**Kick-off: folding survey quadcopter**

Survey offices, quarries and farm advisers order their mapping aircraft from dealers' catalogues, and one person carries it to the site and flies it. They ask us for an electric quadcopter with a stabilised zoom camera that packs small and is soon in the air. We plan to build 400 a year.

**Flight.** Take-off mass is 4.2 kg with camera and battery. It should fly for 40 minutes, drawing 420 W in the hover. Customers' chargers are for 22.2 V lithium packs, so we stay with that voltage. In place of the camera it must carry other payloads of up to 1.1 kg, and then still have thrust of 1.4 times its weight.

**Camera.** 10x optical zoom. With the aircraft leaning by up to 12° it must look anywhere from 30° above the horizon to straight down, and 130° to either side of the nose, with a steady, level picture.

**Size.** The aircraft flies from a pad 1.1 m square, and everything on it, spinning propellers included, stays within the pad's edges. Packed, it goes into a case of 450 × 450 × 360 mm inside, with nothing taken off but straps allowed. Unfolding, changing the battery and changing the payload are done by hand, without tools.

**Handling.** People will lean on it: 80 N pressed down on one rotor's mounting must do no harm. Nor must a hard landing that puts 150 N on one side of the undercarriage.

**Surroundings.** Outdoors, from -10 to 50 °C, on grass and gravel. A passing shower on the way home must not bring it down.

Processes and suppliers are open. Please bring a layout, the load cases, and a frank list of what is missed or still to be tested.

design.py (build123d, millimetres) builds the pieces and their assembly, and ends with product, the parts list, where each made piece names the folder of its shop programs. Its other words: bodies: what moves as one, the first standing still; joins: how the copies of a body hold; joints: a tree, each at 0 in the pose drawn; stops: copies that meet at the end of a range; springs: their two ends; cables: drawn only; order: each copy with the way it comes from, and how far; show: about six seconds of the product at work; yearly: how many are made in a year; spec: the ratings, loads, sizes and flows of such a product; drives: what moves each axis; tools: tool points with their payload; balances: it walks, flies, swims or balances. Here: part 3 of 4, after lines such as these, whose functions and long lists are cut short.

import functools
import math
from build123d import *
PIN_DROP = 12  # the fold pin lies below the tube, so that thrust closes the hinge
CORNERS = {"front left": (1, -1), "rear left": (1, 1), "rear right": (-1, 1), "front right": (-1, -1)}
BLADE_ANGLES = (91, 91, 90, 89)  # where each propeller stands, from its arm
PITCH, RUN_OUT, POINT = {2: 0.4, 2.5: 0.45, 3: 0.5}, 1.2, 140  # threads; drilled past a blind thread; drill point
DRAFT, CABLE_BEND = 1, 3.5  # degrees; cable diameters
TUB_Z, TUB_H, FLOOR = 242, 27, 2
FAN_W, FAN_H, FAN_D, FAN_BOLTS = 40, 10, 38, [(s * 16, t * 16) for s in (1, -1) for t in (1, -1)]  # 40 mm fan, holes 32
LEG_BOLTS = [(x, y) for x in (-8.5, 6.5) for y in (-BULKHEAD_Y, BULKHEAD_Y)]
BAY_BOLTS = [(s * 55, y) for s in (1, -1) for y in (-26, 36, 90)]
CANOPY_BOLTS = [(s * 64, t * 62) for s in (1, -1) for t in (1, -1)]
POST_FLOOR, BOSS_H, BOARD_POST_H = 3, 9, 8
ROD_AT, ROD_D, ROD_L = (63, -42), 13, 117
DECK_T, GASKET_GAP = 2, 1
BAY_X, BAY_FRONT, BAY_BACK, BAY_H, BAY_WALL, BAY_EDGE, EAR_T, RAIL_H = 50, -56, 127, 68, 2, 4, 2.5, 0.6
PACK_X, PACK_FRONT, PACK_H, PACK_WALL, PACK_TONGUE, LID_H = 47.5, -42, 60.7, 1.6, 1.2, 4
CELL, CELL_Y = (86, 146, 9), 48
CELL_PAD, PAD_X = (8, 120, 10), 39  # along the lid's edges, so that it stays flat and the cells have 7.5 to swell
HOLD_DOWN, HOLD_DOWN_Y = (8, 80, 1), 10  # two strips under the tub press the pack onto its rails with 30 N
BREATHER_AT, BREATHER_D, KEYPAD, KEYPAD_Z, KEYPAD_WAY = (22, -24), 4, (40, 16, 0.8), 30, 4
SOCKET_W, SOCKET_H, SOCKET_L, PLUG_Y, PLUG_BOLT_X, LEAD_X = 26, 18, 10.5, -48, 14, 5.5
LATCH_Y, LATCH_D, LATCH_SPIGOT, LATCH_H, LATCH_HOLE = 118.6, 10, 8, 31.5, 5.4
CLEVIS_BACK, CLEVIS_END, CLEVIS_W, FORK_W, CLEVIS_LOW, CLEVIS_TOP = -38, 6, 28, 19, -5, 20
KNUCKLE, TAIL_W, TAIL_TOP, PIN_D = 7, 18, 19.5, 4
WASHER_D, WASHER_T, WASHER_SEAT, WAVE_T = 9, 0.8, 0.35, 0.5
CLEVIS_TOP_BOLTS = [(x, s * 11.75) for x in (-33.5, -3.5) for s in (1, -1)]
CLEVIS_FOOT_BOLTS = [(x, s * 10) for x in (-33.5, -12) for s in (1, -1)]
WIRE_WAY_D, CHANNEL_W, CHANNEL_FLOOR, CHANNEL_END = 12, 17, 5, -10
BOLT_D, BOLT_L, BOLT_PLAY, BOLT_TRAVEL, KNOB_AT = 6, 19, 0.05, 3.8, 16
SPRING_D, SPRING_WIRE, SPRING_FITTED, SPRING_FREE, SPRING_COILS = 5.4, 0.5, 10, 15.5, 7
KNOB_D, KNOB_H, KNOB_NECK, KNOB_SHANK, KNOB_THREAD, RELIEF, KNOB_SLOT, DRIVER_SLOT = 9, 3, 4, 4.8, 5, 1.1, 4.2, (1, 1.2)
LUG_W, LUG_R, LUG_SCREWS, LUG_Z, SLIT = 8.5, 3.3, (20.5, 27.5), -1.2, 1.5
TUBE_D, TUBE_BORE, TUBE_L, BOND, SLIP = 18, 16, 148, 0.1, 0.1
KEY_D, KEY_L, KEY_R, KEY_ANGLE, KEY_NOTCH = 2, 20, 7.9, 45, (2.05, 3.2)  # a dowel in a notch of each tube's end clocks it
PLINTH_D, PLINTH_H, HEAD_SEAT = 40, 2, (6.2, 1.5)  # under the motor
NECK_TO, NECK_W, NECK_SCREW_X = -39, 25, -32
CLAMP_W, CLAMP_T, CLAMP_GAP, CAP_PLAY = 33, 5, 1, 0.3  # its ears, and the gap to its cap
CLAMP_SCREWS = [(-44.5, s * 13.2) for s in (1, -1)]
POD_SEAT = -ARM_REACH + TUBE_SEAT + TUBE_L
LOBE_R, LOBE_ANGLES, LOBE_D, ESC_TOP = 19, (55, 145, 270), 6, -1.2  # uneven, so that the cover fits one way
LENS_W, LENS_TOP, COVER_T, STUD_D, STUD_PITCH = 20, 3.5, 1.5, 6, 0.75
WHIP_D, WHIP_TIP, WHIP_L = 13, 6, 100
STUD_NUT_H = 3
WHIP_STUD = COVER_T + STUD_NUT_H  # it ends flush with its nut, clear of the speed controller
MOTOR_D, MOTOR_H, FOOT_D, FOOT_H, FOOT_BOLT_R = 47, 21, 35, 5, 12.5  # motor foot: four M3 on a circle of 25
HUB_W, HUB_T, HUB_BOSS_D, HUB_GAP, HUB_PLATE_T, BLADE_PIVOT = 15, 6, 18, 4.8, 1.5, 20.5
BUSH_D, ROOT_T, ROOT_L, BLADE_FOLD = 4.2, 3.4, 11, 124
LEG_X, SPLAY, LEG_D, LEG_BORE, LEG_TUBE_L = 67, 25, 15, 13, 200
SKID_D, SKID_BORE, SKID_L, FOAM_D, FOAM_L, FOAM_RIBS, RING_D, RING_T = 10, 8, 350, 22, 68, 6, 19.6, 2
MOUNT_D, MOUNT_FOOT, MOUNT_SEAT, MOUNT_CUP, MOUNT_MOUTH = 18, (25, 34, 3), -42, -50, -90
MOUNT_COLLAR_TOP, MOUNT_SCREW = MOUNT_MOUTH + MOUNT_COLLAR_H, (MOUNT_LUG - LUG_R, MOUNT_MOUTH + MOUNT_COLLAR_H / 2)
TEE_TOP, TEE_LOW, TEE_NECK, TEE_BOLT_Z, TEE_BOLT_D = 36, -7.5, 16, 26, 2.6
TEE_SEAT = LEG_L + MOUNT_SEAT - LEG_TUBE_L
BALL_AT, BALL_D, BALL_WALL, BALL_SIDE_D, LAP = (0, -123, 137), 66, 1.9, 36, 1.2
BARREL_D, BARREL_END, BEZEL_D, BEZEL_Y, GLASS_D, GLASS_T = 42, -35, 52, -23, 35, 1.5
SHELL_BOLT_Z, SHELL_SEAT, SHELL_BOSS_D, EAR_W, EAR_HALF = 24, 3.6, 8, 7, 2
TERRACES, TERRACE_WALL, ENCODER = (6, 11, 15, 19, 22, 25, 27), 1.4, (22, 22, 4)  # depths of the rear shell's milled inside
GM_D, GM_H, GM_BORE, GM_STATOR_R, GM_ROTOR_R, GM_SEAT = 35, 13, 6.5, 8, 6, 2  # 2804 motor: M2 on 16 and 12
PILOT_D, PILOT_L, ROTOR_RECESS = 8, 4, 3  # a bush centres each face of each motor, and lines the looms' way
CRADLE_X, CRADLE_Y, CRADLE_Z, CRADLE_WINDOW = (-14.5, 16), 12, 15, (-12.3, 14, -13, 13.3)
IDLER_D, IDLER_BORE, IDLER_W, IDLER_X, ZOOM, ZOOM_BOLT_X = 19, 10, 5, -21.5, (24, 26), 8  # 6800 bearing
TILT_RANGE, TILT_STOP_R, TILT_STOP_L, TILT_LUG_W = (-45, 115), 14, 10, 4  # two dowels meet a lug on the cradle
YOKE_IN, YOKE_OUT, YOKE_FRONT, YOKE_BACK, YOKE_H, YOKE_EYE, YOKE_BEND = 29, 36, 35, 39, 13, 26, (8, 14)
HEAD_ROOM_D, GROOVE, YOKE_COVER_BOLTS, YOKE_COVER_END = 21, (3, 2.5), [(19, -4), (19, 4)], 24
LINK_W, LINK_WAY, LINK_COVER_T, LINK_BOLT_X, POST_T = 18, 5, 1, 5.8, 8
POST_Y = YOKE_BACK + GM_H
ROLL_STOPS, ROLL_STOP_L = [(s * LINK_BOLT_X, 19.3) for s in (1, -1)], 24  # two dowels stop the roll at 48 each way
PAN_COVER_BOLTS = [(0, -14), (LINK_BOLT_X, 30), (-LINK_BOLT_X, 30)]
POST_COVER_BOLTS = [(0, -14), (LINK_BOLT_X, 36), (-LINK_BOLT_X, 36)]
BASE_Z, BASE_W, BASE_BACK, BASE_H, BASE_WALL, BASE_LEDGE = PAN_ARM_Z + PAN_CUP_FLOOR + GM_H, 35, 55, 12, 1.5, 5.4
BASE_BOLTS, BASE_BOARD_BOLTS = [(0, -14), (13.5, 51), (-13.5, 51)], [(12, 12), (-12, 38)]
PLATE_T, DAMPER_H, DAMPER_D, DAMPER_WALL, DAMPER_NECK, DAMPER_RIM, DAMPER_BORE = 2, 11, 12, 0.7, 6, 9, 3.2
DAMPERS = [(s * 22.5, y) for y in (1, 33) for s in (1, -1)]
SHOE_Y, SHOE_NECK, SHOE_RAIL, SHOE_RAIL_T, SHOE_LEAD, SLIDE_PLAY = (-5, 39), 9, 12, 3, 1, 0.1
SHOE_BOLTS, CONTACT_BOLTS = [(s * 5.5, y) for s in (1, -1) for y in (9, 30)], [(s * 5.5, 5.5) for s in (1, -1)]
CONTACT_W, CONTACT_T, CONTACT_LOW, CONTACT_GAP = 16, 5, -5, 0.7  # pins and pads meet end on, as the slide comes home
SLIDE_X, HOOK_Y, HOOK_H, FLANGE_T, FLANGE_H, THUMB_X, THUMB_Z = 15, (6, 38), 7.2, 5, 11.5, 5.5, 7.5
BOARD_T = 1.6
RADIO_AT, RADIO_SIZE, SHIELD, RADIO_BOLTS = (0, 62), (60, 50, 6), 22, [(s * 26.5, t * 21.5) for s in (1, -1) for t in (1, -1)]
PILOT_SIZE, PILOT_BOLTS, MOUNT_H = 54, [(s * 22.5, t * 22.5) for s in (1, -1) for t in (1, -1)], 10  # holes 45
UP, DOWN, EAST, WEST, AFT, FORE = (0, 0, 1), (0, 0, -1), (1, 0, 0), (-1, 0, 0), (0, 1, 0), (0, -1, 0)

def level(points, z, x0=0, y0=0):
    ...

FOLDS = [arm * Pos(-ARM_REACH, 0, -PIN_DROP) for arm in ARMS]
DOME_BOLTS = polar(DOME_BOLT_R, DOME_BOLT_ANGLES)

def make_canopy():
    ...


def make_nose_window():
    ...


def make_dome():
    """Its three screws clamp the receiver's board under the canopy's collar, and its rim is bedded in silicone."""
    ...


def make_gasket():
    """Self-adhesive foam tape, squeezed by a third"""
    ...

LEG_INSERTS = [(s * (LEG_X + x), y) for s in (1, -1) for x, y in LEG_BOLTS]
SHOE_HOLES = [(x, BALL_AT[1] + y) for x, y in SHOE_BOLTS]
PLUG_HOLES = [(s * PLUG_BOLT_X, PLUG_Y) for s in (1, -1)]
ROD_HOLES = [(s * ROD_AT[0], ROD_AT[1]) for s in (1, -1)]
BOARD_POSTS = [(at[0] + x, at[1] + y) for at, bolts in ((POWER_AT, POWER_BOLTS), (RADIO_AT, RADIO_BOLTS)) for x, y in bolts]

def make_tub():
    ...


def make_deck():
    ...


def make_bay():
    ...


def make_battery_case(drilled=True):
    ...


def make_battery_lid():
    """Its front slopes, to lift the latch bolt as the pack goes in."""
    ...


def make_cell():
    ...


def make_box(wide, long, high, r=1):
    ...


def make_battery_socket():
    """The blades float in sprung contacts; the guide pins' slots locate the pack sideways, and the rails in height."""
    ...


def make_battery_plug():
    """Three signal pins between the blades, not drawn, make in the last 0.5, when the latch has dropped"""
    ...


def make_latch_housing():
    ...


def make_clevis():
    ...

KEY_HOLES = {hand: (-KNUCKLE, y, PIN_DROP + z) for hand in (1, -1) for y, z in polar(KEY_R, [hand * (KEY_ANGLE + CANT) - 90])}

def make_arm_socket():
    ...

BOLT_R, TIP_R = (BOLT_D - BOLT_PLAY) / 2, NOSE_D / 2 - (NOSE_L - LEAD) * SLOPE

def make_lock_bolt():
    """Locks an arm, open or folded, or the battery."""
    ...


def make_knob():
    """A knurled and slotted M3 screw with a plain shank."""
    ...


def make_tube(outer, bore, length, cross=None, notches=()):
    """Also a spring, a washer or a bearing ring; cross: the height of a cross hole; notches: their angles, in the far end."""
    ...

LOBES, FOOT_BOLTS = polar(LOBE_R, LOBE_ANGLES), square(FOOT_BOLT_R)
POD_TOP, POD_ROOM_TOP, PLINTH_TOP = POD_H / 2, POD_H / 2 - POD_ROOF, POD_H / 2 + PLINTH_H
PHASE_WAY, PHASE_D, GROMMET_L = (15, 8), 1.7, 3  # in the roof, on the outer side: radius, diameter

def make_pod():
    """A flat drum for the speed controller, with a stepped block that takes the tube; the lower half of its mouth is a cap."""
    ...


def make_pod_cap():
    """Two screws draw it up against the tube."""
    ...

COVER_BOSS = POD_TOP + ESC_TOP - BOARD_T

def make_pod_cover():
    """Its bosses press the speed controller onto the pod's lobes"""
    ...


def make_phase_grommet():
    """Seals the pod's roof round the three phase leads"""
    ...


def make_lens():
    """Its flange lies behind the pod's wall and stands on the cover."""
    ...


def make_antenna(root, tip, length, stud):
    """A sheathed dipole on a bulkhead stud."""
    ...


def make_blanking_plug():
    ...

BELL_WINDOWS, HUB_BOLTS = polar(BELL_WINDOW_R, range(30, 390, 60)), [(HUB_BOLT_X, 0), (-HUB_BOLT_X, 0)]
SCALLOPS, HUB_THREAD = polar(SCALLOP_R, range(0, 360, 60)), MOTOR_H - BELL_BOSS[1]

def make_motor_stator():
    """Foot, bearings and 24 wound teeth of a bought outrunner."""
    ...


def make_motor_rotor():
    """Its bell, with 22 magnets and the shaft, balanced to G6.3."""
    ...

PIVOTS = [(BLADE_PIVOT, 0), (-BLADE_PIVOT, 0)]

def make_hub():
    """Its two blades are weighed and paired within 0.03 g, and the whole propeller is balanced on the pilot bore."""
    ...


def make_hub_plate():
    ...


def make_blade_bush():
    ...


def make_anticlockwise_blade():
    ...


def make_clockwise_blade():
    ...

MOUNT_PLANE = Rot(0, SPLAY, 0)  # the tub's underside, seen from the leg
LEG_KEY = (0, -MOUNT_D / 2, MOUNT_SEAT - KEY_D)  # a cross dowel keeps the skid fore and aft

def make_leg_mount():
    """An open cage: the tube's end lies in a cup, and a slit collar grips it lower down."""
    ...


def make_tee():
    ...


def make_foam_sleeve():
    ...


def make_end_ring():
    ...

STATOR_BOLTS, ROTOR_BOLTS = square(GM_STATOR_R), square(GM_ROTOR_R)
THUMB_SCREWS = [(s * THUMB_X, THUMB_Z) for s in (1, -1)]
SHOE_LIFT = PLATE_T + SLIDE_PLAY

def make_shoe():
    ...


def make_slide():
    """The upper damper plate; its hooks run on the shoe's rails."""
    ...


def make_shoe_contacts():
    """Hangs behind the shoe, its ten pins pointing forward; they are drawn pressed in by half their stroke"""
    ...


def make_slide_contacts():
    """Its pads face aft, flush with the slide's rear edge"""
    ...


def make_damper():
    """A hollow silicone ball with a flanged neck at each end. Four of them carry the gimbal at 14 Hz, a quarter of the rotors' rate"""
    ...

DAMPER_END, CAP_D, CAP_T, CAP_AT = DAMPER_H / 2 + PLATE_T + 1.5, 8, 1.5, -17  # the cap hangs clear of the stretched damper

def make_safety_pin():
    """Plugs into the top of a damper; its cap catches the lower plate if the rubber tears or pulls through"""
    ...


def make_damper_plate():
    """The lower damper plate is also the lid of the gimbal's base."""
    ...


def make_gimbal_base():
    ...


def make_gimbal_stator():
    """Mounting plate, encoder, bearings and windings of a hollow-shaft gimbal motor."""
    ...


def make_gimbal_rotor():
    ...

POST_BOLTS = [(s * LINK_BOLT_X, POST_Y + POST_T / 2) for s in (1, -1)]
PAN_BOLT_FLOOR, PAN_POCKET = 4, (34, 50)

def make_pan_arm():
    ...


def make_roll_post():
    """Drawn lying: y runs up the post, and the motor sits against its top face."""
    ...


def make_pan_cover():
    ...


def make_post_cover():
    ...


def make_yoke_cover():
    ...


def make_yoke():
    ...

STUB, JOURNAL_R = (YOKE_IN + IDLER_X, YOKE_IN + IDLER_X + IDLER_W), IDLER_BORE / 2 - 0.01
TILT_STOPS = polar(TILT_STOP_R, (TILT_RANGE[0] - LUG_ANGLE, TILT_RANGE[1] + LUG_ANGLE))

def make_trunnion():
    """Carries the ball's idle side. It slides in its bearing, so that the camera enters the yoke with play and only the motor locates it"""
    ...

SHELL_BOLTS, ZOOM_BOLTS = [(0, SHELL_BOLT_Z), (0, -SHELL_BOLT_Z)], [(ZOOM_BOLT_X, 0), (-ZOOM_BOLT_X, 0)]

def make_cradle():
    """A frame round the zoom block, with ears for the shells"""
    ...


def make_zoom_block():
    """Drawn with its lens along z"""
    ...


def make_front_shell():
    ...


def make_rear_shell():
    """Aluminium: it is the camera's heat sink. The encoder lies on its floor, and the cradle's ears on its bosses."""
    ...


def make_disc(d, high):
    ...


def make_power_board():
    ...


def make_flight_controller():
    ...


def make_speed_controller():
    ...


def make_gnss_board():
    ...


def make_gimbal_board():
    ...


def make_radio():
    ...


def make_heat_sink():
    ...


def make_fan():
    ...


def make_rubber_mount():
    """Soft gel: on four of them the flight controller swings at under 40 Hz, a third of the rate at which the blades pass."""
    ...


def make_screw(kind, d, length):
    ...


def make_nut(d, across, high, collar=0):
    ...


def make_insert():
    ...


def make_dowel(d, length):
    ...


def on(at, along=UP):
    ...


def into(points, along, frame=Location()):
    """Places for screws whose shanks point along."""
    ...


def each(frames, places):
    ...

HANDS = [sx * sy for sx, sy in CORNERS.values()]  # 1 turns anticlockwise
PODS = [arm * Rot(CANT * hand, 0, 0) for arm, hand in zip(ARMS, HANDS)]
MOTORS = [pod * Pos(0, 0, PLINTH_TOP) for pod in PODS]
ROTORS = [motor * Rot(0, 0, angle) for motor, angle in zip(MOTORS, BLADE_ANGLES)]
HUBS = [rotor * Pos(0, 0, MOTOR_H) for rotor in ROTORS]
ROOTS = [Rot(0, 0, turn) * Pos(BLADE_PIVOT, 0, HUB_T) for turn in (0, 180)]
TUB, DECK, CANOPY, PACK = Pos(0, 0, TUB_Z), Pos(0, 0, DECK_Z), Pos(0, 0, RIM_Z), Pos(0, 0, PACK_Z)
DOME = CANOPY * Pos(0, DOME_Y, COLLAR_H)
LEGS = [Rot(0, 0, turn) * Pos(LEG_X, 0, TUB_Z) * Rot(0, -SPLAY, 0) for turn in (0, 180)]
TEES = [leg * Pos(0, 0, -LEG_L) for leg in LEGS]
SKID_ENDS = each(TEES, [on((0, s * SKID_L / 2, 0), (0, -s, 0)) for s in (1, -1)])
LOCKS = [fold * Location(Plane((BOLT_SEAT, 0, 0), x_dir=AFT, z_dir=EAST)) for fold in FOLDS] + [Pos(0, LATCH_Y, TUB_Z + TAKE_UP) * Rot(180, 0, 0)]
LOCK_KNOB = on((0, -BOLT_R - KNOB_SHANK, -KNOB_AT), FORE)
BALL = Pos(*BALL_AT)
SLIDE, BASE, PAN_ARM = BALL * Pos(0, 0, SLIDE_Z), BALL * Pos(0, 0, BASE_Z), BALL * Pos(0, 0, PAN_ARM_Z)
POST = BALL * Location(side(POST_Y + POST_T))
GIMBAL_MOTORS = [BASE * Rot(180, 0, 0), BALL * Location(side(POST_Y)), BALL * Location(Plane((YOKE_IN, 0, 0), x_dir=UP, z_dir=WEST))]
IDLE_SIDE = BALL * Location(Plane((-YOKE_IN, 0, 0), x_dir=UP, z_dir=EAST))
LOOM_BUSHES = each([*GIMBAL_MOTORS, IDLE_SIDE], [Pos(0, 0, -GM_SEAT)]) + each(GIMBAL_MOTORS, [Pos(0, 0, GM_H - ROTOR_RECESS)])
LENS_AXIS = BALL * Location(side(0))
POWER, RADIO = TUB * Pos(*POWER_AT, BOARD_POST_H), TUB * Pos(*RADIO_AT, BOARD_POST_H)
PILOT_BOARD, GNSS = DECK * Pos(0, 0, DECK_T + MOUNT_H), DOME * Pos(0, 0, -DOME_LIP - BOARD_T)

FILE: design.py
ESCS, GIMBAL_PCB = [pod * Pos(0, 0, ESC_TOP - BOARD_T) for pod in PODS], BASE * Pos(0, 0, BASE_LEDGE)
WHIPS = [pod * Pos(0, 0, -POD_TOP) for pod in PODS[1:]]  # the front left pod has none
RODS = [TUB * Pos(x, y) for x, y in ROD_HOLES]
CELLS_TOP, FAN = PACK_WALL + 6 * CELL[2], DECK * Pos(*RADIO_AT)
PACK_REAR = Pos(0, BAY_BACK, PACK_H) * Rot(-90 - DRAFT, 0, 0) * Pos(0, PACK_H - KEYPAD_Z)

if __name__ == "__main__":
    clevis, arm_socket, pod, pod_cover, lens = make_clevis(), make_arm_socket(), make_pod(), make_pod_cover(), make_lens()
    lock_bolt, knob, spring = make_lock_bolt(), make_knob(), make_tube(SPRING_D, SPRING_D - 2 * SPRING_WIRE, SPRING_FITTED)
    arm_tube = make_tube(TUBE_D, TUBE_BORE, TUBE_L, POD_SEAT - NECK_SCREW_X, (180 - KEY_ANGLE, 180 + KEY_ANGLE))
    leg_tube = make_tube(LEG_D, LEG_BORE, LEG_TUBE_L, TEE_BOLT_Z - TEE_SEAT, (0, 180))
    arm_key, leg_key, tilt_stop = make_dowel(KEY_D, KEY_L), make_dowel(KEY_D, MOUNT_D), make_dowel(KEY_D, TILT_STOP_L)
    pod_cap, stator, rotor, dowel = make_pod_cap(), make_motor_stator(), make_motor_rotor(), make_dowel(PIN_D, CLEVIS_W)
    hub, hub_plate, bush, blades = make_hub(), make_hub_plate(), make_blade_bush(), {1: make_anticlockwise_blade(), -1: make_clockwise_blade()}
    washer, wave_washer, insert = make_tube(WASHER_D, 4.3, WASHER_T), make_tube(WASHER_D, 4.3, WAVE_T), make_insert()
    grommet, phase_grommet, fan_nut = make_tube(WIRE_WAY_D - BOND, 6, 3), make_phase_grommet(), make_nut(3, 5.5, 2.4)
    loom_bush, roll_stop = make_tube(PILOT_D - 0.03, 7, PILOT_L), make_dowel(PIN_D, ROLL_STOP_L)
    cell_pad, hold_down = make_box(*CELL_PAD), make_box(*HOLD_DOWN)
    safety_pin, safety_cap = make_safety_pin(), make_tube(CAP_D, 2, CAP_T)
    leg_mount, tee, skid, sleeve, end_ring = make_leg_mount(), make_tee(), make_tube(SKID_D, SKID_BORE, SKID_L), make_foam_sleeve(), make_end_ring()
    whip, rod, stud_nut = make_antenna(WHIP_D, WHIP_TIP, WHIP_L, WHIP_STUD), make_antenna(ROD_D, ROD_D, ROD_L, 6), make_nut(STUD_D, 10, STUD_NUT_H)
    esc, cell, damper, rubber_mount, lock_nut = make_speed_controller(), make_cell(), make_damper(), make_rubber_mount(), make_nut(2.5, 5, 2, 0.75)
    gimbal_stator, gimbal_rotor, yoke_cover = make_gimbal_stator(), make_gimbal_rotor(), make_yoke_cover()
    m2x5, m2x8, m25x5, m25x8 = make_screw("ISO7045", 2, 5), make_screw("ISO7045", 2, 8), make_screw("ISO7380", 2.5, 5), make_screw("ISO7380", 2.5, 8)
    m25x10, m25x22, m3x8 = make_screw("ISO7380", 2.5, 10), make_screw("ISO7380", 2.5, 22), make_screw("ISO7380", 3, 8)
    m3x10, m3x16, m3x18 = (make_screw("ISO7380", 3, length) for length in (10, 16, 18))
    short_tapping, dome_tapping, long_tapping = (make_screw("TAPPING", 2.2, length) for length in (6.5, 8, 13))
    blade_places = [[h * root * Pos(0, 0, WASHER_T + ROOT_T / 2) for root in ROOTS] for h in HUBS]
    stator_screws = into(level(STATOR_BOLTS, -GM_SEAT), UP)

    assembly = Compound(children=[
        TUB * make_tub(),  # Tub-1
        DECK * make_deck(),  # Deck-1
        DECK * Pos(0, 0, DECK_T) * make_gasket(),  # Canopy gasket-1
        CANOPY * make_canopy(),  # Canopy-1
        CANOPY * make_nose_window(),  # Nose window-1
        DOME * make_dome(),  # Dome-1
        TUB * make_bay(),  # Battery bay-1
        *[TUB * on((x, y, 0), DOWN) * insert for x, y in LEG_INSERTS + BAY_BOLTS],  # Tub insert
        *[DECK * on((x, y, DECK_T), DOWN) * insert for x, y in CANOPY_BOLTS],  # Canopy insert
        *[p * m3x10 for p in into(level(CANOPY_BOLTS, TUB_H - POST_FLOOR), UP, TUB)],  # Canopy screw
        *[p * m3x8 for p in into(level(BAY_BOLTS, -EAR_T), UP, TUB)],  # Bay screw
        # electronics
        POWER * make_power_board(),  # Power board-1
        RADIO * make_radio(),  # Radio-1
        RADIO * Pos(0, 0, RADIO_SIZE[2]) * make_heat_sink(),  # Radio heat sink-1
        FAN * Pos(0, 0, DECK_T) * make_fan(),  # Fan-1
        *[p * m3x16 for p in into(level(FAN_BOLTS, 0), UP, FAN)],  # Fan screw
        *[FAN * Pos(x, y, DECK_T + FAN_H) * fan_nut for x, y in FAN_BOLTS],  # Fan nut
        *[p * short_tapping for p in into(level(BOARD_POSTS, BOARD_POST_H + BOARD_T), DOWN, TUB)],  # Board screw
        PILOT_BOARD * make_flight_controller(),  # Flight controller-1
        *[DECK * Pos(x, y, DECK_T) * rubber_mount for x, y in PILOT_BOLTS],  # Rubber mount
        *[p * m25x5 for p in into(level(PILOT_BOLTS, 0), UP, DECK) + into(level(PILOT_BOLTS, BOARD_T), DOWN, PILOT_BOARD)],  # Mount screw
        GNSS * make_gnss_board(),  # GNSS board-1
        GNSS * Pos(0, 0, BOARD_T) * make_box(25, 25, 4, 2),  # GNSS patch-1
        *[p * dome_tapping for p in into(level(DOME_BOLTS, 0), UP, GNSS)],  # Dome screw
        *[p * rod for p in RODS],  # Rod antenna
        *[p * whip for p in WHIPS],  # Pod antenna
        *[p * stud_nut for p in each(WHIPS, [Pos(0, 0, COVER_T)]) + each(RODS, [Pos(0, 0, FLOOR)])],  # Antenna nut
        PODS[0] * Pos(0, 0, -POD_TOP) * make_blanking_plug(),  # Blanking plug-1
        # battery
        PACK * make_battery_case(),  # Battery case-1
        PACK * Pos(0, 0, PACK_H) * make_battery_lid(),  # Battery lid-1
        *[PACK * Pos(0, CELL_Y, PACK_WALL + k * CELL[2]) * cell for k in range(6)],  # Battery cell
        *[PACK * Pos(s * PAD_X, CELL_Y, CELLS_TOP) * cell_pad for s in (1, -1)],  # Cell pad
        PACK * Pos(*BREATHER_AT, PACK_H + LID_H - PACK_WALL - 0.3) * make_disc(10, 0.3),  # Battery breather-1
        PACK * PACK_REAR * make_box(*KEYPAD, 3),  # Battery keypad-1
        *[TUB * Pos(s * PAD_X, HOLD_DOWN_Y, -HOLD_DOWN[2]) * hold_down for s in (1, -1)],  # Hold-down strip
        PACK * Pos(0, PACK_FRONT + 8, PACK_WALL) * make_box(70, 4, 34),  # Protection board-1
        PACK * Pos(0, PACK_FRONT, PACK_H) * make_battery_socket(),  # Battery socket-1
        TUB * Pos(0, PLUG_Y) * make_battery_plug(),  # Battery plug-1
        *[p * m25x8 for p in into(level(PLUG_HOLES, FLOOR), DOWN, TUB)],  # Plug screw
        TUB * Pos(0, LATCH_Y) * make_latch_housing(),  # Latch housing-1
        # arm folds; the fifth bolt latches the battery
        *[p * clevis for p in FOLDS],  # Clevis
        *[p * m25x8 for p in each(FOLDS, into(level(CLEVIS_FOOT_BOLTS, CLEVIS_LOW - FLOOR), UP))],  # Clevis screw
        *[p * m25x8 for p in each(FOLDS, into(level(CLEVIS_TOP_BOLTS, CLEVIS_TOP + DECK_T), DOWN))],  # Deck screw
        *[p * lock_bolt for p in LOCKS],  # Lock bolt
        *[p * LOCK_KNOB * knob for p in LOCKS],  # Lock knob
        *[p * Pos(0, 0, -BOLT_L - SPRING_FITTED) * spring for p in LOCKS],  # Lock spring
        *[p * on((0, -CLEVIS_W / 2, 0), AFT) * dowel for p in FOLDS],  # Hinge pin
        *[p * washer for p in each(FOLDS, [on((0, s * (TAIL_W / 2 - WASHER_SEAT), 0), (0, s, 0)) for s in (1, -1)])],  # Hinge washer
        *[p * arm_socket for p in FOLDS],  # Arm socket
        *[p * on((0.2 - KNUCKLE, 0, PIN_DROP), EAST) * grommet for p in FOLDS],  # Harness grommet
        *[p * on(KEY_HOLES[hand], EAST) * Pos(0, 0, 0.2) * arm_key for p, hand in zip(FOLDS, HANDS)],  # Arm key
        *[p * m25x8 for p in each(FOLDS, into([(x, -LUG_W / 2, LUG_Z) for x in LUG_SCREWS], AFT))],  # Arm clamp screw
        *[p * Location(Plane((POD_SEAT, 0, 0), x_dir=UP, z_dir=WEST)) * arm_tube for p in PODS],  # Arm tube
        # pods
        *[p * pod for p in PODS],  # Pod
        *[p * m25x5 for p in each(PODS, [on((NECK_SCREW_X, s * NECK_W / 2, 0), (0, s, 0)) for s in (1, -1)])],  # Pod screw
        *[p * pod_cap for p in PODS],  # Pod cap
        *[p * m25x10 for p in each(PODS, into(level(CLAMP_SCREWS, CLAMP_T), DOWN))],  # Pod clamp screw
        *[p * Pos(PHASE_WAY[0], 0, PLINTH_TOP - GROMMET_L) * phase_grommet for p in PODS],  # Phase grommet
        *[p * esc for p in ESCS],  # Speed controller
        *[p * lens for p, (sx, sy) in zip(PODS, CORNERS.values()) if sy < 0],  # Green lens
        *[p * lens for p, (sx, sy) in zip(PODS, CORNERS.values()) if sy > 0],  # Red lens
        *[p * Pos(0, 0, -POD_TOP) * pod_cover for p in PODS],  # Pod cover
        *[p * m25x8 for p in each(PODS, into(level(LOBES, COVER_BOSS - 2 - POD_TOP), UP))],  # Pod cover screw
        # motors
        *[p * stator for p in MOTORS],  # Motor stator
        *[p * rotor for p in ROTORS],  # Motor rotor
        *[p * m3x8 for p in each(PODS, into(level(FOOT_BOLTS, POD_ROOM_TOP + HEAD_SEAT[1]), UP))],  # Motor screw thread locked
        # propellers
        *[p * hub for p in HUBS],  # Hub
        *[p * Pos(0, 0, HUB_T + HUB_GAP) * hub_plate for p in HUBS],  # Hub plate
        *[p * m3x18 for p in each(HUBS, into(level(HUB_BOLTS, HUB_T + HUB_GAP + HUB_PLATE_T), DOWN))],  # Hub screw thread locked
        *[p * m25x10 for p in each(HUBS, into(level(PIVOTS, HUB_T + HUB_GAP + HUB_PLATE_T), DOWN))],  # Blade screw thread locked
        *[p * bush for p in each(HUBS, ROOTS)],  # Blade bush
        *[p * washer for p in each(HUBS, ROOTS)],  # Blade washer
        *[p * Pos(0, 0, WASHER_T + ROOT_T + 0.05) * wave_washer for p in each(HUBS, ROOTS)],  # Wave washer
        *[p * blades[1] for pair, hand in zip(blade_places, HANDS) if hand > 0 for p in pair],  # Anticlockwise blade
        *[p * blades[-1] for pair, hand in zip(blade_places, HANDS) if hand < 0 for p in pair],  # Clockwise blade
        # landing gear
        *[p * leg_mount for p in LEGS],  # Leg mount

        *[p * m3x8 for p in each(LEGS, into(level(LEG_BOLTS, -MOUNT_FOOT[2]), UP, MOUNT_PLANE))],  # Leg mount screw
        *[p * m25x8 for p in each(LEGS, into([(MOUNT_SCREW[0], -LUG_W / 2, MOUNT_SCREW[1])], AFT))],  # Leg clamp screw
        *[p * on(LEG_KEY, AFT) * leg_key for p in LEGS],  # Leg key
        *[p * Pos(0, 0, TEE_SEAT) * Rot(0, 0, 90) * leg_tube for p in TEES],  # Leg tube
        *[p * tee for p in TEES],  # Leg tee
        *[p * on((-MOUNT_D / 2, 0, TEE_BOLT_Z), WEST) * m25x22 for p in TEES],  # Tee screw
        *[p * on((MOUNT_D / 2, 0, TEE_BOLT_Z), EAST) * lock_nut for p in TEES],  # Tee nut
        *[p * skid for p in SKID_ENDS[::2]],  # Skid tube
        *[p * Pos(0, 0, RING_T) * sleeve for p in SKID_ENDS],  # Foam sleeve
        *[p * end_ring for p in each(SKID_ENDS, [on((0, 0, RING_T), DOWN), Pos(0, 0, RING_T + FOAM_L)])],  # End ring
        # payload mount
        SLIDE * Pos(0, 0, SHOE_LIFT) * make_shoe(),  # Payload shoe-1
        *[p * m25x8 for p in into(level(SHOE_HOLES, FLOOR), DOWN, TUB)],  # Shoe screw
        SLIDE * make_shoe_contacts(),  # Shoe contacts-1
        *[p * m2x8 for p in into([(x, SHOE_Y[1] + CONTACT_T, SHOE_LIFT + z) for x, z in CONTACT_BOLTS], FORE, SLIDE)],  # Contact screw
        SLIDE * make_slide(),  # Payload slide-1
        SLIDE * make_slide_contacts(),  # Slide contacts-1
        *[SLIDE * on((x, SHOE_Y[0] - FLANGE_T, z), FORE) * wave_washer for x, z in THUMB_SCREWS],  # Thumb screw washer
        *[SLIDE * on((x, SHOE_Y[0] - FLANGE_T - WAVE_T, z), FORE) * knob for x, z in THUMB_SCREWS],  # Thumb screw
        *[SLIDE * Pos(x, y, -DAMPER_H / 2) * damper for x, y in DAMPERS],  # Damper ball
        *[SLIDE * Pos(x, y, -DAMPER_H / 2) * safety_pin for x, y in DAMPERS[::3]],  # Safety pin
        *[SLIDE * Pos(x, y, CAP_AT - DAMPER_H / 2) * safety_cap for x, y in DAMPERS[::3]],  # Safety pin cap
        BASE * Pos(0, 0, BASE_H) * make_damper_plate(),  # Damper plate-1
        *[p * m2x5 for p in into(level(BASE_BOLTS, BASE_H + PLATE_T), DOWN, BASE)],  # Damper plate screw
        BASE * make_gimbal_base(),  # Gimbal base-1
        GIMBAL_PCB * make_gimbal_board(),  # Gimbal board-1
        *[p * m2x5 for p in into(level(BASE_BOARD_BOLTS, BOARD_T), DOWN, GIMBAL_PCB)],  # Gimbal board screw
        # gimbal: pan, roll, tilt
        *[p * gimbal_stator for p in GIMBAL_MOTORS],  # Gimbal motor stator
        *[p * gimbal_rotor for p in GIMBAL_MOTORS],  # Gimbal motor rotor
        *[p * m2x5 for p in each([*GIMBAL_MOTORS, IDLE_SIDE], stator_screws)],  # Gimbal stator screw
        *[p * m2x5 for p in each(GIMBAL_MOTORS[::2], into(level(ROTOR_BOLTS, GM_H + GM_SEAT), DOWN))],  # Gimbal rotor screw
        *[p * m2x8 for p in into(level(ROTOR_BOLTS, GM_H + YOKE_BACK - YOKE_FRONT), DOWN, GIMBAL_MOTORS[1])],  # Yoke screw
        PAN_ARM * make_pan_arm(),  # Pan arm-1
        PAN_ARM * Pos(0, 0, -LINK_COVER_T) * make_pan_cover(),  # Pan arm cover-1
        *[p * m2x5 for p in into(level(PAN_COVER_BOLTS, -LINK_COVER_T), UP, PAN_ARM)],  # Pan cover screw
        POST * make_roll_post(),  # Roll post-1
        *[POST * Pos(x, y) * roll_stop for x, y in ROLL_STOPS],  # Roll stop pin
        *[p * loom_bush for p in LOOM_BUSHES],  # Loom bush
        *[p * m2x8 for p in into(level(POST_BOLTS, PAN_BOLT_FLOOR), DOWN, PAN_ARM)],  # Roll post screw
        POST * Pos(0, 0, -LINK_COVER_T) * make_post_cover(),  # Roll post cover-1
        *[p * m2x5 for p in into(level(POST_COVER_BOLTS, -LINK_COVER_T), UP, POST)],  # Post cover screw
        BALL * make_yoke(),  # Yoke-1
        *[BALL * Location(Plane((s * YOKE_OUT, 0, 0), x_dir=(0, 0, -s), z_dir=(s, 0, 0))) * yoke_cover for s in (1, -1)],  # Yoke cover
        *[BALL * on((s * (YOKE_OUT + LINK_COVER_T), y, z), (s, 0, 0)) * m2x5 for s in (1, -1) for y, z in YOKE_COVER_BOLTS],  # Yoke cover screw
        IDLE_SIDE * make_trunnion(),  # Trunnion-1
        *[IDLE_SIDE * Pos(x, y) * tilt_stop for x, y in TILT_STOPS],  # Tilt stop pin
        IDLE_SIDE * Pos(0, 0, STUB[0]) * make_tube(12.9, IDLER_BORE, IDLER_W),  # Tilt bearing inner ring-1
        IDLE_SIDE * Pos(0, 0, STUB[0]) * make_tube(IDLER_D, 13.3, IDLER_W),  # Tilt bearing outer ring-1
        # camera
        BALL * make_cradle(),  # Camera cradle-1
        LENS_AXIS * make_zoom_block(),  # Zoom camera-1
        *[p * m2x5 for p in into(level(ZOOM_BOLTS, -CRADLE_Z), UP, BALL)],  # Camera screw
        LENS_AXIS * Pos(0, 0, -TERRACES[-1]) * make_box(*ENCODER, 2),  # Video encoder-1
        BALL * Pos(0, 7, CRADLE_Z) * make_box(14, 9, 2.5),  # Camera IMU-1
        LENS_AXIS * make_front_shell(),  # Front shell-1
        LENS_AXIS * Pos(0, 0, -BARREL_END - GLASS_T) * make_disc(GLASS_D, GLASS_T),  # Camera window-1
        LENS_AXIS * Rot(0, 180, 0) * make_rear_shell(),  # Rear shell-1
        *[p * long_tapping for p in into(level(SHELL_BOLTS, -SHELL_SEAT), UP, LENS_AXIS)],  # Shell screw
    ])


# ================================================================ the product
def of(piece, k=0, each=1):
    """The names of the k-th set of copies of a piece."""
    return [f"{piece}-{k * each + i + 1}" for i in range(each)]


def point(frame, *at):
    return [round(v, 3) for v in (frame * Pos(*at)).position]


def way(frame, along):
    return [round(v, 6) for v in Plane(frame).from_local_coords(along) - frame.position]


def put(copies, along=None, travel=30, frame=Location()):
    copies = [copies] if isinstance(copies, str) else copies
    return {"put": copies, "from": way(frame, along), "travel": travel} if along else {"put": copies}


def made(folder, material, finish):
    return {"folder": folder, "material": material, "finish": finish}


def unit(name, finish, grams, material=None, **more):
    return {"bought": name, "finish": finish, "grams": grams, **({"material": material} if material else {}), **more}


def screws(name, *pieces):
    """All of the frame shakes: machine screws come with a nylon locking patch."""
    name += " nylon patch" * name.startswith(("ISO7380", "ISO7045"))
    return {piece: {"bought": name, "finish": "blackened steel", "material": "stainless steel 304"} for piece in pieces}


def threads(d, points, along, depth, male=False, pitch=None):
    return [{"male": male, "d": d, "pitch": pitch or PITCH[d], "from": list(p), "to": list(Vector(p) + Vector(along) * depth)} for p in points]


ALU, HARD_ALU, SHEET = "aluminium 6061-T6", "aluminium 7075-T6", "aluminium 5052-H32"
STEEL, HARD_STEEL, NYLON = "stainless steel 303", "stainless steel 420", "PA6-GF30"
BLACK, RED, WHITE, DARK = "#1c1c1e anodised", "#b3201a anodised", "#e4e2e2 plastic", "#202022 plastic"
ROTOR_MOTOR = "brushless outrunner motor 4110, 24N22P, 340 rpm/V, 22.2 V 30 A, with shaft and two ball bearings"
GIMBAL_MOTOR = "brushless gimbal motor 2804, 12 V 1 A, hollow shaft 6.5, with bearings and magnetic encoder"
KNOB_THREADS = threads(3, [(0, 0, -KNOB_SHANK - RELIEF)], DOWN, KNOB_THREAD - RELIEF, True)
PIECES = {
    "Tub": made("tub", NYLON, DARK), "Deck": made("deck", "phenolic laminate", DARK), "Battery bay": made("bay", NYLON, DARK),
    "Canopy": made("canopy", "ASA", WHITE), "Dome": made("dome", "ASA", WHITE), "Nose window": made("nose_window", "PC", "#101012 plastic"),
    "Battery case": made("battery_case", "PC-ABS V0", DARK), "Battery lid": made("battery_lid", "PC-ABS V0", DARK),
    "Latch housing": made("latch_housing", ALU, BLACK), "Clevis": made("clevis", ALU, BLACK), "Arm socket": made("arm_socket", HARD_ALU, BLACK),
    "Lock bolt": {**made("lock_bolt", HARD_STEEL, "stainless steel"), "threads": threads(3, [(0, -BOLT_R, -KNOB_AT)], AFT, 2 * BOLT_R)},
    # the lock knobs are set in their bolts with thread locker
    "Lock knob": {**made("knob", STEEL, "stainless steel"), "threads": KNOB_THREADS},
    "Thumb screw": {**made("knob", STEEL, "stainless steel"), "threads": KNOB_THREADS},
    "Lock spring": made("lock_spring", "stainless steel 304", "stainless steel"),
    "Pod": made("pod", ALU, BLACK), "Pod cap": made("pod_cap", ALU, BLACK), "Pod cover": made("pod_cover", NYLON, DARK),
    "Green lens": made("lens", "PC", "#1fa32e plastic"), "Red lens": made("lens", "PC", "#7a1512 plastic"),
    "Hub": made("hub", ALU, RED), "Hub plate": made("hub_plate", SHEET, RED), "Blade bush": made("blade_bush", STEEL, "stainless steel"),
    "Anticlockwise blade": made("anticlockwise_blade", NYLON, "#333336 plastic"), "Clockwise blade": made("clockwise_blade", NYLON, "#333336 plastic"),
    "Leg mount": made("leg_mount", ALU, BLACK), "Leg tee": made("tee", ALU, BLACK),
    "Foam sleeve": made("foam_sleeve", "foam", "black rubber"), "End ring": made("end_ring", "rubber EPDM", "#c9671c plastic"),
    "Payload shoe": {**made("shoe", ALU, BLACK), "threads": threads(3, [(x, SHOE_Y[0], z - SHOE_LIFT) for x, z in THUMB_SCREWS], AFT, 5.8)},
    "Payload slide": made("slide", ALU, BLACK), "Damper plate": made("damper_plate", SHEET, BLACK),
    "Gimbal base": made("gimbal_base", ALU, BLACK), "Pan arm": made("pan_arm", ALU, BLACK), "Roll post": made("roll_post", ALU, BLACK),
    "Yoke": made("yoke", ALU, BLACK),
    "Pan arm cover": made("pan_cover", SHEET, BLACK), "Roll post cover": made("post_cover", SHEET, BLACK),
    "Yoke cover": made("yoke_cover", SHEET, "#3a3a3e anodised"),
    "Trunnion": made("trunnion", ALU, BLACK), "Camera cradle": made("cradle", ALU, BLACK),
    "Front shell": made("front_shell", "ASA", DARK), "Rear shell": made("rear_shell", ALU, BLACK),
    **{name: made(name.lower().replace(" ", "_"), "FR4", "#1c6b35 plastic")
       for name in ("Power board", "Flight controller", "Speed controller", "GNSS board", "Gimbal board")},
    "Arm tube": unit("carbon fibre tube 18 x 16 x 148, cross drilled and notched", "#242426 plastic", 12, "carbon fibre"),
    "Leg tube": unit("carbon fibre tube 15 x 13 x 200, cross drilled and notched", "#242426 plastic", 14, "carbon fibre"),
    "Skid tube": unit("carbon fibre tube 10 x 8 x 350", "#242426 plastic", 15, "carbon fibre"),
    "Canopy gasket": unit("self-adhesive EPDM foam tape 2 x 1.5", "black rubber", 1, "foam"),
    "Cell pad": unit("self-adhesive soft foam strip 8 x 120 x 10, 10 kPa at a quarter", "black rubber", 0.5, "foam"),
    "Hold-down strip": unit("self-adhesive foam strip 8 x 80 x 1, faced with slip film", "black rubber", 0.2, "foam"),
    "Battery breather": unit("self-adhesive PTFE vent membrane 10", WHITE, 0.05),
    "Battery keypad": unit("self-adhesive membrane keypad 40 x 16 with on/off key and four gauge LEDs, 3.3 V", DARK, 1),
    "Battery cell": unit("high-energy lithium pouch cell 3.7 V 14 Ah, 270 Wh/kg, 10 C", "aluminium", 192),
    "Protection board": unit("6S battery protection, balancing and SMBus gauge module 120 A, with thermistor and soft switch", "#1c6b35 plastic", 30),
    "Battery socket": unit("keyed blade power socket 120 A, with guide slots and three signal contacts", "#c9a21c plastic", 12),
    "Battery plug": unit("keyed blade power plug 120 A, panel mount, with guide pins and three signal contacts", "#c9a21c plastic", 16,
                         threads=threads(2.5, [(s * PLUG_BOLT_X, 0, 0) for s in (1, -1)], DOWN, 8)),
    "Radio": unit("2.4 / 5.8 GHz video and data radio module with Ethernet, 12 V 6 W, five antenna ports", "zinc steel", 38),
    "Radio heat sink": unit("heat sink 40 x 40 x 10 with thermal tape", BLACK, 18, "aluminium 6063-T6"),
    "Fan": unit("axial fan 40 x 40 x 10, 12 V 1 W, ball bearings", DARK, 14, "PBT-GF30"), "Fan nut": {"bought": "ISO4032 M3", "material": "stainless steel 304"},
    "GNSS patch": unit("ceramic GNSS patch antenna 25 x 25 x 4", "#cdb79a plastic", 9),
    "Rubber mount": unit("silicone gel vibration mount 8 x 10, 0.25 N/mm, M2.5 both ends", "black rubber", 1, "silicone",
                         threads=threads(2.5, [(0, 0, 0)], UP, 4) + threads(2.5, [(0, 0, MOUNT_H)], DOWN, 4)),
    "Rod antenna": unit("rod antenna 2.4 GHz, bulkhead stud, with coaxial lead", DARK, 14, "ABS",
                        threads=threads(STUD_D, [(0, 0, 0)], UP, 6, True, STUD_PITCH)),
    "Pod antenna": unit("tapered dipole antenna 5.8 GHz, bulkhead stud, with coaxial lead", DARK, 8, "ABS",
                        threads=threads(STUD_D, [(0, 0, 0)], UP, WHIP_STUD, True, STUD_PITCH)),
    "Harness grommet": unit("split rubber cable grommet with clamping lips, 12 x 6 x 3", "black rubber", 0.3, "rubber EPDM"),
    "Phase grommet": unit("rubber wire seal for a hole of 8, 3 long, three holes", "black rubber", 0.2, "rubber EPDM"),
    "Loom bush": unit("thin-wall polymer bush 8 x 7 x 4", DARK, 0.1, "PA6"),
    "Damper ball": unit("hollow silicone damper ball 12, 30 Shore A, 0.9 N/mm", "black rubber", 0.7, "silicone"),
    "Safety pin": unit("nylon anti-drop pin for damper balls, 2.6 x 27", DARK, 0.2, "PA6"), "Safety pin cap": unit("push-on nylon cap 8", DARK, 0.1, "PA6"),
    **{piece: {"bought": f"ISO2338 {size}", "finish": "blackened steel", "material": "stainless steel 304"}
       for piece, size in (("Hinge pin", "4x28"), ("Roll stop pin", "4x24"), ("Arm key", "2x20"), ("Leg key", "2x18"), ("Tilt stop pin", "2x10"))},
    "Blanking plug": unit("snap-in hole plug 6", DARK, 0.2, "PA6"),
    "Motor stator": unit(ROTOR_MOTOR, BLACK, 90, threads=threads(3, level(FOOT_BOLTS, 0), UP, FOOT_H)),
    "Motor rotor": unit(ROTOR_MOTOR, BLACK, 45, threads=threads(3, level(HUB_BOLTS, MOTOR_H), DOWN, HUB_THREAD)),
    "Gimbal motor stator": unit(GIMBAL_MOTOR, BLACK, 25, threads=threads(2, level(STATOR_BOLTS, 0), UP, 4)),
    "Gimbal motor rotor": unit(GIMBAL_MOTOR, BLACK, 18, threads=threads(2, level(ROTOR_BOLTS, GM_H), DOWN, 4.2)),
    "Shoe contacts": unit("spring-pin connector, 10 gilded pins of 3 A, stroke 1.4, screw mount", DARK, 2.5),
    "Slide contacts": unit("mating connector, 10 gilded pads of 3 A", DARK, 1),
    "Zoom camera": unit("4K camera block, 1/2.3 inch, 10x optical zoom, 12 V 3 W", "#3b2a3f plastic", 58,
                        threads=threads(2, [(x, -ZOOM[1] / 2, 0) for x, y in ZOOM_BOLTS], AFT, 4)),
    "Video encoder": unit("H.265 video encoder and recorder module 22 x 22, 128 GB, 100BASE-TX, 12 V 1.5 W", "#1c6b35 plastic", 5),
    "Camera IMU": unit("6-axis IMU module 14 x 9", "#1c6b35 plastic", 1),
    "Camera window": unit("coated optical glass window 35 x 1.5", "#352036 plastic", 3.6, "glass"),
    "Tilt bearing outer ring": {"bought": "BEARING 6800"}, "Tilt bearing inner ring": {"bought": "BEARING 6800"},
    **dict.fromkeys(("Wave washer", "Thumb screw washer"), unit("single-wave spring washer 4.3 x 9 x 0.25, free height 1, 35 N at 0.6", "stainless steel", 0.1,
                                                                "stainless spring steel 301", flexible=True)),
    "Hinge washer": {"bought": "NYLON M4"}, "Blade washer": {"bought": "NYLON M4"}, "Antenna nut": {"bought": "ISO4035 M6x0.75"},
    "Tub insert": {"bought": "INSERT M3x5"}, "Canopy insert": {"bought": "INSERT M3x5"},
    **screws("ISO10511 M2.5", "Tee nut"), **screws("ISO7380 M2.5x22", "Tee screw"), **screws("ISO7380 M2.5x10", "Blade screw thread locked", "Pod clamp screw"),
    **screws("ISO7380 M2.5x8", "Plug screw", "Clevis screw", "Deck screw", "Arm clamp screw", "Pod cover screw", "Leg clamp screw", "Shoe screw"),
    **screws("ISO7380 M2.5x5", "Mount screw", "Pod screw"), **screws("ISO7380 M3x10", "Canopy screw"),
    **screws("ISO7380 M3x18", "Hub screw thread locked"), **screws("ISO7380 M3x16", "Fan screw"),
    **screws("ISO7380 M3x8", "Bay screw", "Motor screw thread locked", "Leg mount screw"),
    **screws("TAPPING 2.2x6.5", "Board screw"), **screws("TAPPING 2.2x8", "Dome screw"), **screws("TAPPING 2.2x13", "Shell screw"),
    **screws("ISO7045 M2x8", "Yoke screw", "Roll post screw", "Contact screw"),
    **screws("ISO7045 M2x5", "Damper plate screw", "Gimbal board screw", "Gimbal stator screw", "Gimbal rotor screw", "Pan cover screw", "Post cover screw",
             "Yoke cover screw", "Camera screw"),
}

bodies = {
    "frame": [],
    "battery": ["Battery case-1", "Battery lid-1", *of("Battery cell", 0, 6), *of("Cell pad", 0, 2), "Protection board-1", "Battery socket-1",
                "Battery breather-1", "Battery keypad-1"],
    "battery bolt": ["Lock bolt-5", "Lock knob-5"],
    "pan arm": ["Loom bush-2", "Loom bush-5", *of("Roll stop pin", 0, 2),
                "Gimbal motor rotor-1", "Pan arm-1", "Pan arm cover-1", "Roll post-1", "Roll post cover-1", "Gimbal motor stator-2",
                *of("Gimbal rotor screw", 0, 4),
                *of("Gimbal stator screw", 1, 4), *of("Pan cover screw", 0, 3), *of("Roll post screw", 0, 2), *of("Post cover screw", 0, 3)],
    "yoke": ["Gimbal motor rotor-2", "Yoke-1", *of("Yoke cover", 0, 2), *of("Yoke cover screw", 0, 4), *of("Yoke screw", 0, 4), "Gimbal motor stator-3",
             *of("Gimbal stator screw", 1, 8), "Trunnion-1", *of("Tilt stop pin", 0, 2), "Tilt bearing inner ring-1", "Loom bush-3", "Loom bush-4", "Loom bush-6"],
    "camera": ["Gimbal motor rotor-3", *of("Gimbal rotor screw", 1, 4), "Tilt bearing outer ring-1", "Camera cradle-1", "Zoom camera-1", "Loom bush-7",
               *of("Camera screw", 0, 2), "Video encoder-1", "Camera IMU-1", "Front shell-1", "Camera window-1", "Rear shell-1", *of("Shell screw", 0, 2)],
}
joins = [
    ["Nose window-1", "Canopy-1", "glue"], ["Canopy gasket-1", "Deck-1", "glue"], ["GNSS patch-1", "GNSS board-1", "solder"],
    ["Radio heat sink-1", "Radio-1", "glue"], ["Dome-1", "Canopy-1", "glue"],
    # the inserts are knurled, and melted in with a hot tip
    *[[name, "Tub-1", "press"] for name in of("Tub insert", 0, 14)], *[[name, "Canopy-1", "press"] for name in of("Canopy insert", 0, 4)],
    # the lid is welded by ultrasound; cells, pads and small modules stick by double-sided tape, sink and encoder by thermal tape
    ["Battery lid-1", "Battery case-1", "weld"], ["Battery cell-1", "Battery case-1", "glue"],
    *[[f"Battery cell-{k + 1}", f"Battery cell-{k}", "glue"] for k in range(1, 6)],
    *[[name, "Battery cell-6", "glue"] for name in of("Cell pad", 0, 2)], *[[name, "Tub-1", "glue"] for name in of("Hold-down strip", 0, 2)],
    *[[name, "Battery case-1", "glue"] for name in ("Protection board-1", "Battery socket-1", "Battery keypad-1")],
    ["Battery breather-1", "Battery lid-1", "glue"], ["Slide contacts-1", "Payload slide-1", "glue"], ["Blanking plug-1", "Pod cover-1", "snap"],
    *[[name, plate, "snap"] for name in of("Damper ball", 0, 4) for plate in ("Payload slide-1", "Damper plate-1")],
    *[join for n, ball in ((1, 1), (2, 4)) for join in ([f"Safety pin-{n}", f"Damper ball-{ball}", "press"],
                                                        [f"Safety pin cap-{n}", f"Safety pin-{n}", "snap"])],
    *[[f"Loom bush-{k + 1}", f"{link}-1", "glue"]
      for k, link in enumerate(("Gimbal base", "Roll post", "Yoke", "Yoke", "Pan arm", "Yoke", "Camera cradle"))],
    *[[name, "Roll post-1", "glue"] for name in of("Roll stop pin", 0, 2)], *[[name, "Trunnion-1", "glue"] for name in of("Tilt stop pin", 0, 2)],
    ["Tilt bearing outer ring-1", "Camera cradle-1", "press"],
    ["Camera window-1", "Front shell-1", "glue"], ["Video encoder-1", "Rear shell-1", "glue"], ["Camera IMU-1", "Camera cradle-1", "glue"],
]
joints = [
    {"name": "pan", "type": "hinge", "on": "frame", "moves": "pan arm", "at": point(BASE), "axis": UP, "range": [-150, 150]},
    {"name": "roll", "type": "hinge", "on": "pan arm", "moves": "yoke", "at": point(BALL, 0, POST_Y), "axis": AFT, "range": [-35, 35]},
    {"name": "tilt", "type": "hinge", "on": "yoke", "moves": "camera", "at": BALL_AT, "axis": EAST, "range": list(TILT_RANGE)},
    {"name": "battery latch", "type": "slide", "on": "frame", "moves": "battery bolt", "at": point(LOCKS[4]), "axis": UP, "range": [0, BOLT_TRAVEL]},
    {"name": "battery slide", "type": "slide", "on": "frame", "moves": "battery", "at": point(PACK), "axis": AFT, "range": [0, BAY_BACK - PACK_FRONT],
     "after": {"battery latch": BOLT_TRAVEL}, "comes_out": True, "holds_by": ["Lock bolt-5", "Battery lid-1"]},
]
stops = [{"joint": "battery latch", "at": at, "between": ["Lock knob-5", "Latch housing-1"]} for at in (0, BOLT_TRAVEL)]
stops += [{"joint": "tilt", "at": at, "between": ["Camera cradle-1", pin]} for at, pin in zip(TILT_RANGE, of("Tilt stop pin", 0, 2))]
springs = [{"copy": f"Lock spring-{k + 1}", "from": ["frame", point(lock, 0, 0, -BOLT_L - SPRING_FITTED)], "to": [f"{name} bolt", point(lock, 0, 0, -BOLT_L)]}
           for k, (lock, name) in enumerate(zip(LOCKS, [*CORNERS, "battery"]))]
drives = [{"joint": joint, "by": [f"Gimbal motor stator-{k + 1}", f"Gimbal motor rotor-{k + 1}"], "rated": 0.05, "peak": 0.1, "speed": 90}
          for k, joint in enumerate(("pan", "roll", "tilt"))]
hinge_steps, arm_steps, propeller_steps = [], [], []

for k, name in enumerate(CORNERS):
    n, fold, pod, hub = k + 1, FOLDS[k], PODS[k], HUBS[k]
    lens = f"{'Green' if CORNERS[name][1] < 0 else 'Red'} lens-{k // 2 + 1}"
    blades = of("Anticlockwise blade" if HANDS[k] > 0 else "Clockwise blade", k // 2, 2)
    under = [f"Pod antenna-{k}", f"Antenna nut-{k}"] if k else ["Blanking plug-1"]
    bodies[f"{name} bolt"] = [f"Lock bolt-{n}", f"Lock knob-{n}"]
    bodies[f"{name} arm"] = [
        *(f"{piece}-{n}" for piece in ("Arm socket", "Arm tube", "Pod", "Pod cap", "Speed controller", "Pod cover", "Motor stator")),
        *(f"{piece}-{n}" for piece in ("Harness grommet", "Arm key", "Phase grommet")), lens, *under, *of("Hinge washer", k, 2), *of("Pod clamp screw", k, 2),
        *of("Arm clamp screw", k, 2), *of("Pod screw", k, 2), *of("Pod cover screw", k, 3), *of("Motor screw thread locked", k, 4)]
    bodies[f"{name} rotor"] = [*(f"{piece}-{n}" for piece in ("Motor rotor", "Hub", "Hub plate")),
                               *(c for piece in ("Hub screw thread locked", "Blade screw thread locked", "Blade bush", "Blade washer", "Wave washer")
                                 for c in of(piece, k, 2))]
    joins += [[f"Hinge pin-{n}", f"Clevis-{n}", "press"], [f"Arm tube-{n}", f"Arm socket-{n}", "clamp"], [f"Arm tube-{n}", f"Pod-{n}", "clamp"],
              [lens, f"Pod-{n}", "glue"], [f"Harness grommet-{n}", f"Arm socket-{n}", "glue"], [f"Arm key-{n}", f"Arm socket-{n}", "glue"],
              [f"Phase grommet-{n}", f"Pod-{n}", "press"]]
    joints += [
        {"name": f"{name} lock", "type": "slide", "on": "frame", "moves": f"{name} bolt", "at": point(LOCKS[k]), "axis": way(fold, WEST),
         "range": [0, BOLT_TRAVEL]},
        {"name": f"{name} fold", "type": "hinge", "on": "frame", "moves": f"{name} arm", "at": point(fold), "axis": way(fold, AFT), "range": [0, 90],
         "after": {f"{name} lock": BOLT_TRAVEL, f"{name} spin": 90 - BLADE_ANGLES[k]}, "holds_by": [f"Lock bolt-{n}", f"Arm socket-{n}"]},
        {"name": f"{name} spin", "type": "hinge", "on": f"{name} arm", "moves": f"{name} rotor", "at": point(MOTORS[k]), "axis": way(pod, UP)},
    ]
    for j, blade in enumerate(blades):
        bodies[f"{name} blade {j + 1}"] = [blade]
        joints.append({"name": f"{name} blade fold {j + 1}", "type": "hinge", "on": f"{name} rotor", "moves": f"{name} blade {j + 1}",
                       "at": point(hub * ROOTS[j]),
                       "axis": way(pod, UP), "range": [-BLADE_FOLD, BLADE_FOLD], "holds_by": [f"Wave washer-{2 * k + j + 1}", blade]})
    stops += [{"joint": f"{name} lock", "at": 0, "between": [f"Lock bolt-{n}", f"Arm socket-{n}"]},
              {"joint": f"{name} lock", "at": BOLT_TRAVEL, "between": [f"Lock knob-{n}", f"Clevis-{n}"]}]
    stops += [{"joint": f"{name} fold", "at": at, "between": [f"Arm socket-{n}", f"Clevis-{n}"]} for at in (0, 90)]
    drives.append({"joint": f"{name} spin", "by": [f"Motor stator-{n}", f"Motor rotor-{n}"], "rated": 0.4, "peak": 0.7, "speed": 30000})
    hinge_steps += [
        {"group": f"{name} socket", "steps": [
            put(f"Arm socket-{n}"), put(f"Arm key-{n}", WEST, 22, fold), put(f"Harness grommet-{n}", WEST, 6, fold),
            *(put(c, along, 5, fold) for c, along in zip(of("Hinge washer", k, 2), (AFT, FORE)))]},
        {"group": f"{name} hinge", "steps": [
            put(f"Clevis-{n}"), put(f"Lock spring-{n}", EAST, 45, fold), put(f"Lock bolt-{n}", EAST, 35, fold), put(f"Lock knob-{n}", DOWN, 15),
            put(f"@{name} socket", EAST, 20, fold), put(f"Hinge pin-{n}", FORE, 32, fold)]},
        put(f"@{name} hinge", UP, 45), put(of("Clevis screw", k, 4), DOWN, 12)]
    arm_steps += [
        {"group": f"{name} cover", "steps": [put(f"Pod cover-{n}"), *(put(c, along, 10, pod) for c, along in zip(under, (DOWN, UP)))]},
        {"group": f"{name} arm", "steps": [
            put(f"Pod-{n}"), put(f"Arm tube-{n}", WEST, 26, pod), *(put(c, along, 8, pod) for c, along in zip(of("Pod screw", k, 2), (AFT, FORE))),
            put(f"Pod cap-{n}", DOWN, 12, pod), put(of("Pod clamp screw", k, 2), UP, 16, pod),
            put([f"Motor stator-{n}", f"Motor rotor-{n}"], UP, 10, pod), put(of("Motor screw thread locked", k, 4), DOWN, 28, pod),
            put(f"Phase grommet-{n}", DOWN, 22, pod), put(lens, DOWN, 18, pod),
            put(f"Speed controller-{n}", DOWN, 12, pod), put(f"@{name} cover", DOWN, 10, pod), put(of("Pod cover screw", k, 3), DOWN, 14, pod)]},
        put(f"@{name} arm", EAST, 25, fold), put(of("Arm clamp screw", k, 2), FORE, 15, fold)]
    propeller_steps += [
        {"group": f"{name} propeller", "steps": [
            put(f"Hub-{n}"),
            *(put(copies, UP, 10, pod) for copies in (of("Blade bush", k, 2), of("Blade washer", k, 2), blades, of("Wave washer", k, 2), f"Hub plate-{n}")),
            put(of("Blade screw thread locked", k, 2), UP, 14, pod)]},
        put(f"@{name} propeller", UP, 10, pod), put(of("Hub screw thread locked", k, 2), UP, 20, pod)]

leg_steps = []
for k, leg in enumerate(LEGS):
    n, rings, sleeves = k + 1, of("End ring", k, 4), of("Foam sleeve", k, 2)
    joins += [[f"Leg tube-{n}", f"Leg mount-{n}", "clamp"], [f"Leg tube-{n}", f"Leg tee-{n}", "glue"], [f"Skid tube-{n}", f"Leg tee-{n}", "glue"],
              [f"Leg key-{n}", f"Leg mount-{n}", "glue"],
              *[[c, f"Skid tube-{n}", "glue"] for c in rings], *[[c, f"Skid tube-{n}", "press"] for c in sleeves]]
    leg_steps += [
        {"group": f"leg {n}", "steps": [
            put(f"Leg tee-{n}"), put(f"Leg tube-{n}", UP, 28, leg), put(f"Tee screw-{n}", WEST, 26, leg), put(f"Tee nut-{n}", EAST, 8, leg),
            put(f"Skid tube-{n}", AFT, 190, leg),
            *(put(c, along, 80, leg) for j, along in enumerate((AFT, FORE)) for c in (rings[2 * j + 1], sleeves[j], rings[2 * j]))]},
        put(f"Leg key-{n}", FORE, 20, leg), put(f"@leg {n}", DOWN, 52, leg), put(f"Leg clamp screw-{n}", FORE, 15, leg)]

# The looms go from the yoke inward as each joint is made: their plugs pass the shafts sideways, and covers and lid follow.
# The camera comes last, and plugs in under the yoke's covers.
gimbal_steps = [
    {"group": "yoke", "steps": [
        put("Yoke-1"), put("Loom bush-6", AFT, 8), put(["Gimbal motor stator-2", "Gimbal motor rotor-2"], AFT, 10), put(of("Yoke screw", 0, 4), FORE, 12)]},
    {"group": "roll post", "steps": [
        put("Roll post-1"), put(of("Roll stop pin", 0, 2), FORE, 12), put("Loom bush-2", FORE, 8), put("@yoke", FORE, 25),
        put(of("Gimbal stator screw", 1, 4), AFT, 14)]},
    {"group": "pan arm", "steps": [
        put("Pan arm-1"), put("Loom bush-5", UP, 18), put(["Gimbal motor stator-1", "Gimbal motor rotor-1"], UP, 15),
        put(of("Gimbal rotor screw", 0, 4), DOWN, 12), put("@roll post", DOWN, 10), put(of("Roll post screw", 0, 2), UP, 20)]},
    {"group": "damper", "steps": [put("Damper plate-1"), put(of("Damper ball", 0, 4), UP, 10)]},
    {"group": "slide", "steps": [put("Payload slide-1"), put("Slide contacts-1", DOWN, 8)]},
    {"group": "trunnion", "steps": [put("Trunnion-1"), put(of("Tilt stop pin", 0, 2), EAST, 8)]},
    {"group": "rear shell", "steps": [put("Rear shell-1"), put("Video encoder-1", FORE, 30)]},
    {"group": "camera", "steps": [
        put("Camera cradle-1"), put("Loom bush-7", EAST, 8), put(["Gimbal motor stator-3", "Gimbal motor rotor-3"], EAST, 10),
        put(of("Gimbal rotor screw", 1, 4), WEST, 45), put(["Tilt bearing outer ring-1", "Tilt bearing inner ring-1"], WEST, 10), put("@trunnion", WEST, 12),
        put("Zoom camera-1", FORE, 35), put(of("Camera screw", 0, 2), DOWN, 10), put("Camera IMU-1", UP, 10), put("Front shell-1", FORE, 40),
        put("Camera window-1", FORE, 8), put("@rear shell", AFT, 30), put(of("Shell screw", 0, 2), AFT, 35)]},
    {"group": "gimbal", "steps": [
        put("Gimbal base-1"), put("Loom bush-1", DOWN, 8), put("@pan arm", DOWN, 10), put(of("Gimbal stator screw", 0, 4), UP, 18),
        put("Gimbal board-1", UP, 12), put(of("Gimbal board screw", 0, 2), UP, 14),
        put("Pan arm cover-1", DOWN, 8), put(of("Pan cover screw", 0, 3), DOWN, 8), put("Roll post cover-1", AFT, 8), put(of("Post cover screw", 0, 3), AFT, 8),
        put("@damper", UP, 10), put(of("Damper plate screw", 0, 3), UP, 8), put("@slide", UP, 10),
        put(of("Safety pin", 0, 2), UP, 30), put(of("Safety pin cap", 0, 2), DOWN, 5), put("@camera", FORE, 55),
        *(put(copies, along, 12) for j, along in enumerate((EAST, WEST))
          for copies in (of("Loom bush", 2 + j), of("Gimbal stator screw", 2 + j, 4), of("Yoke cover", j), of("Yoke cover screw", j, 2)))]},
    put("@gimbal", FORE, 60), put(of("Thumb screw washer", 0, 2), FORE, 8), put(of("Thumb screw", 0, 2), FORE, 14)]
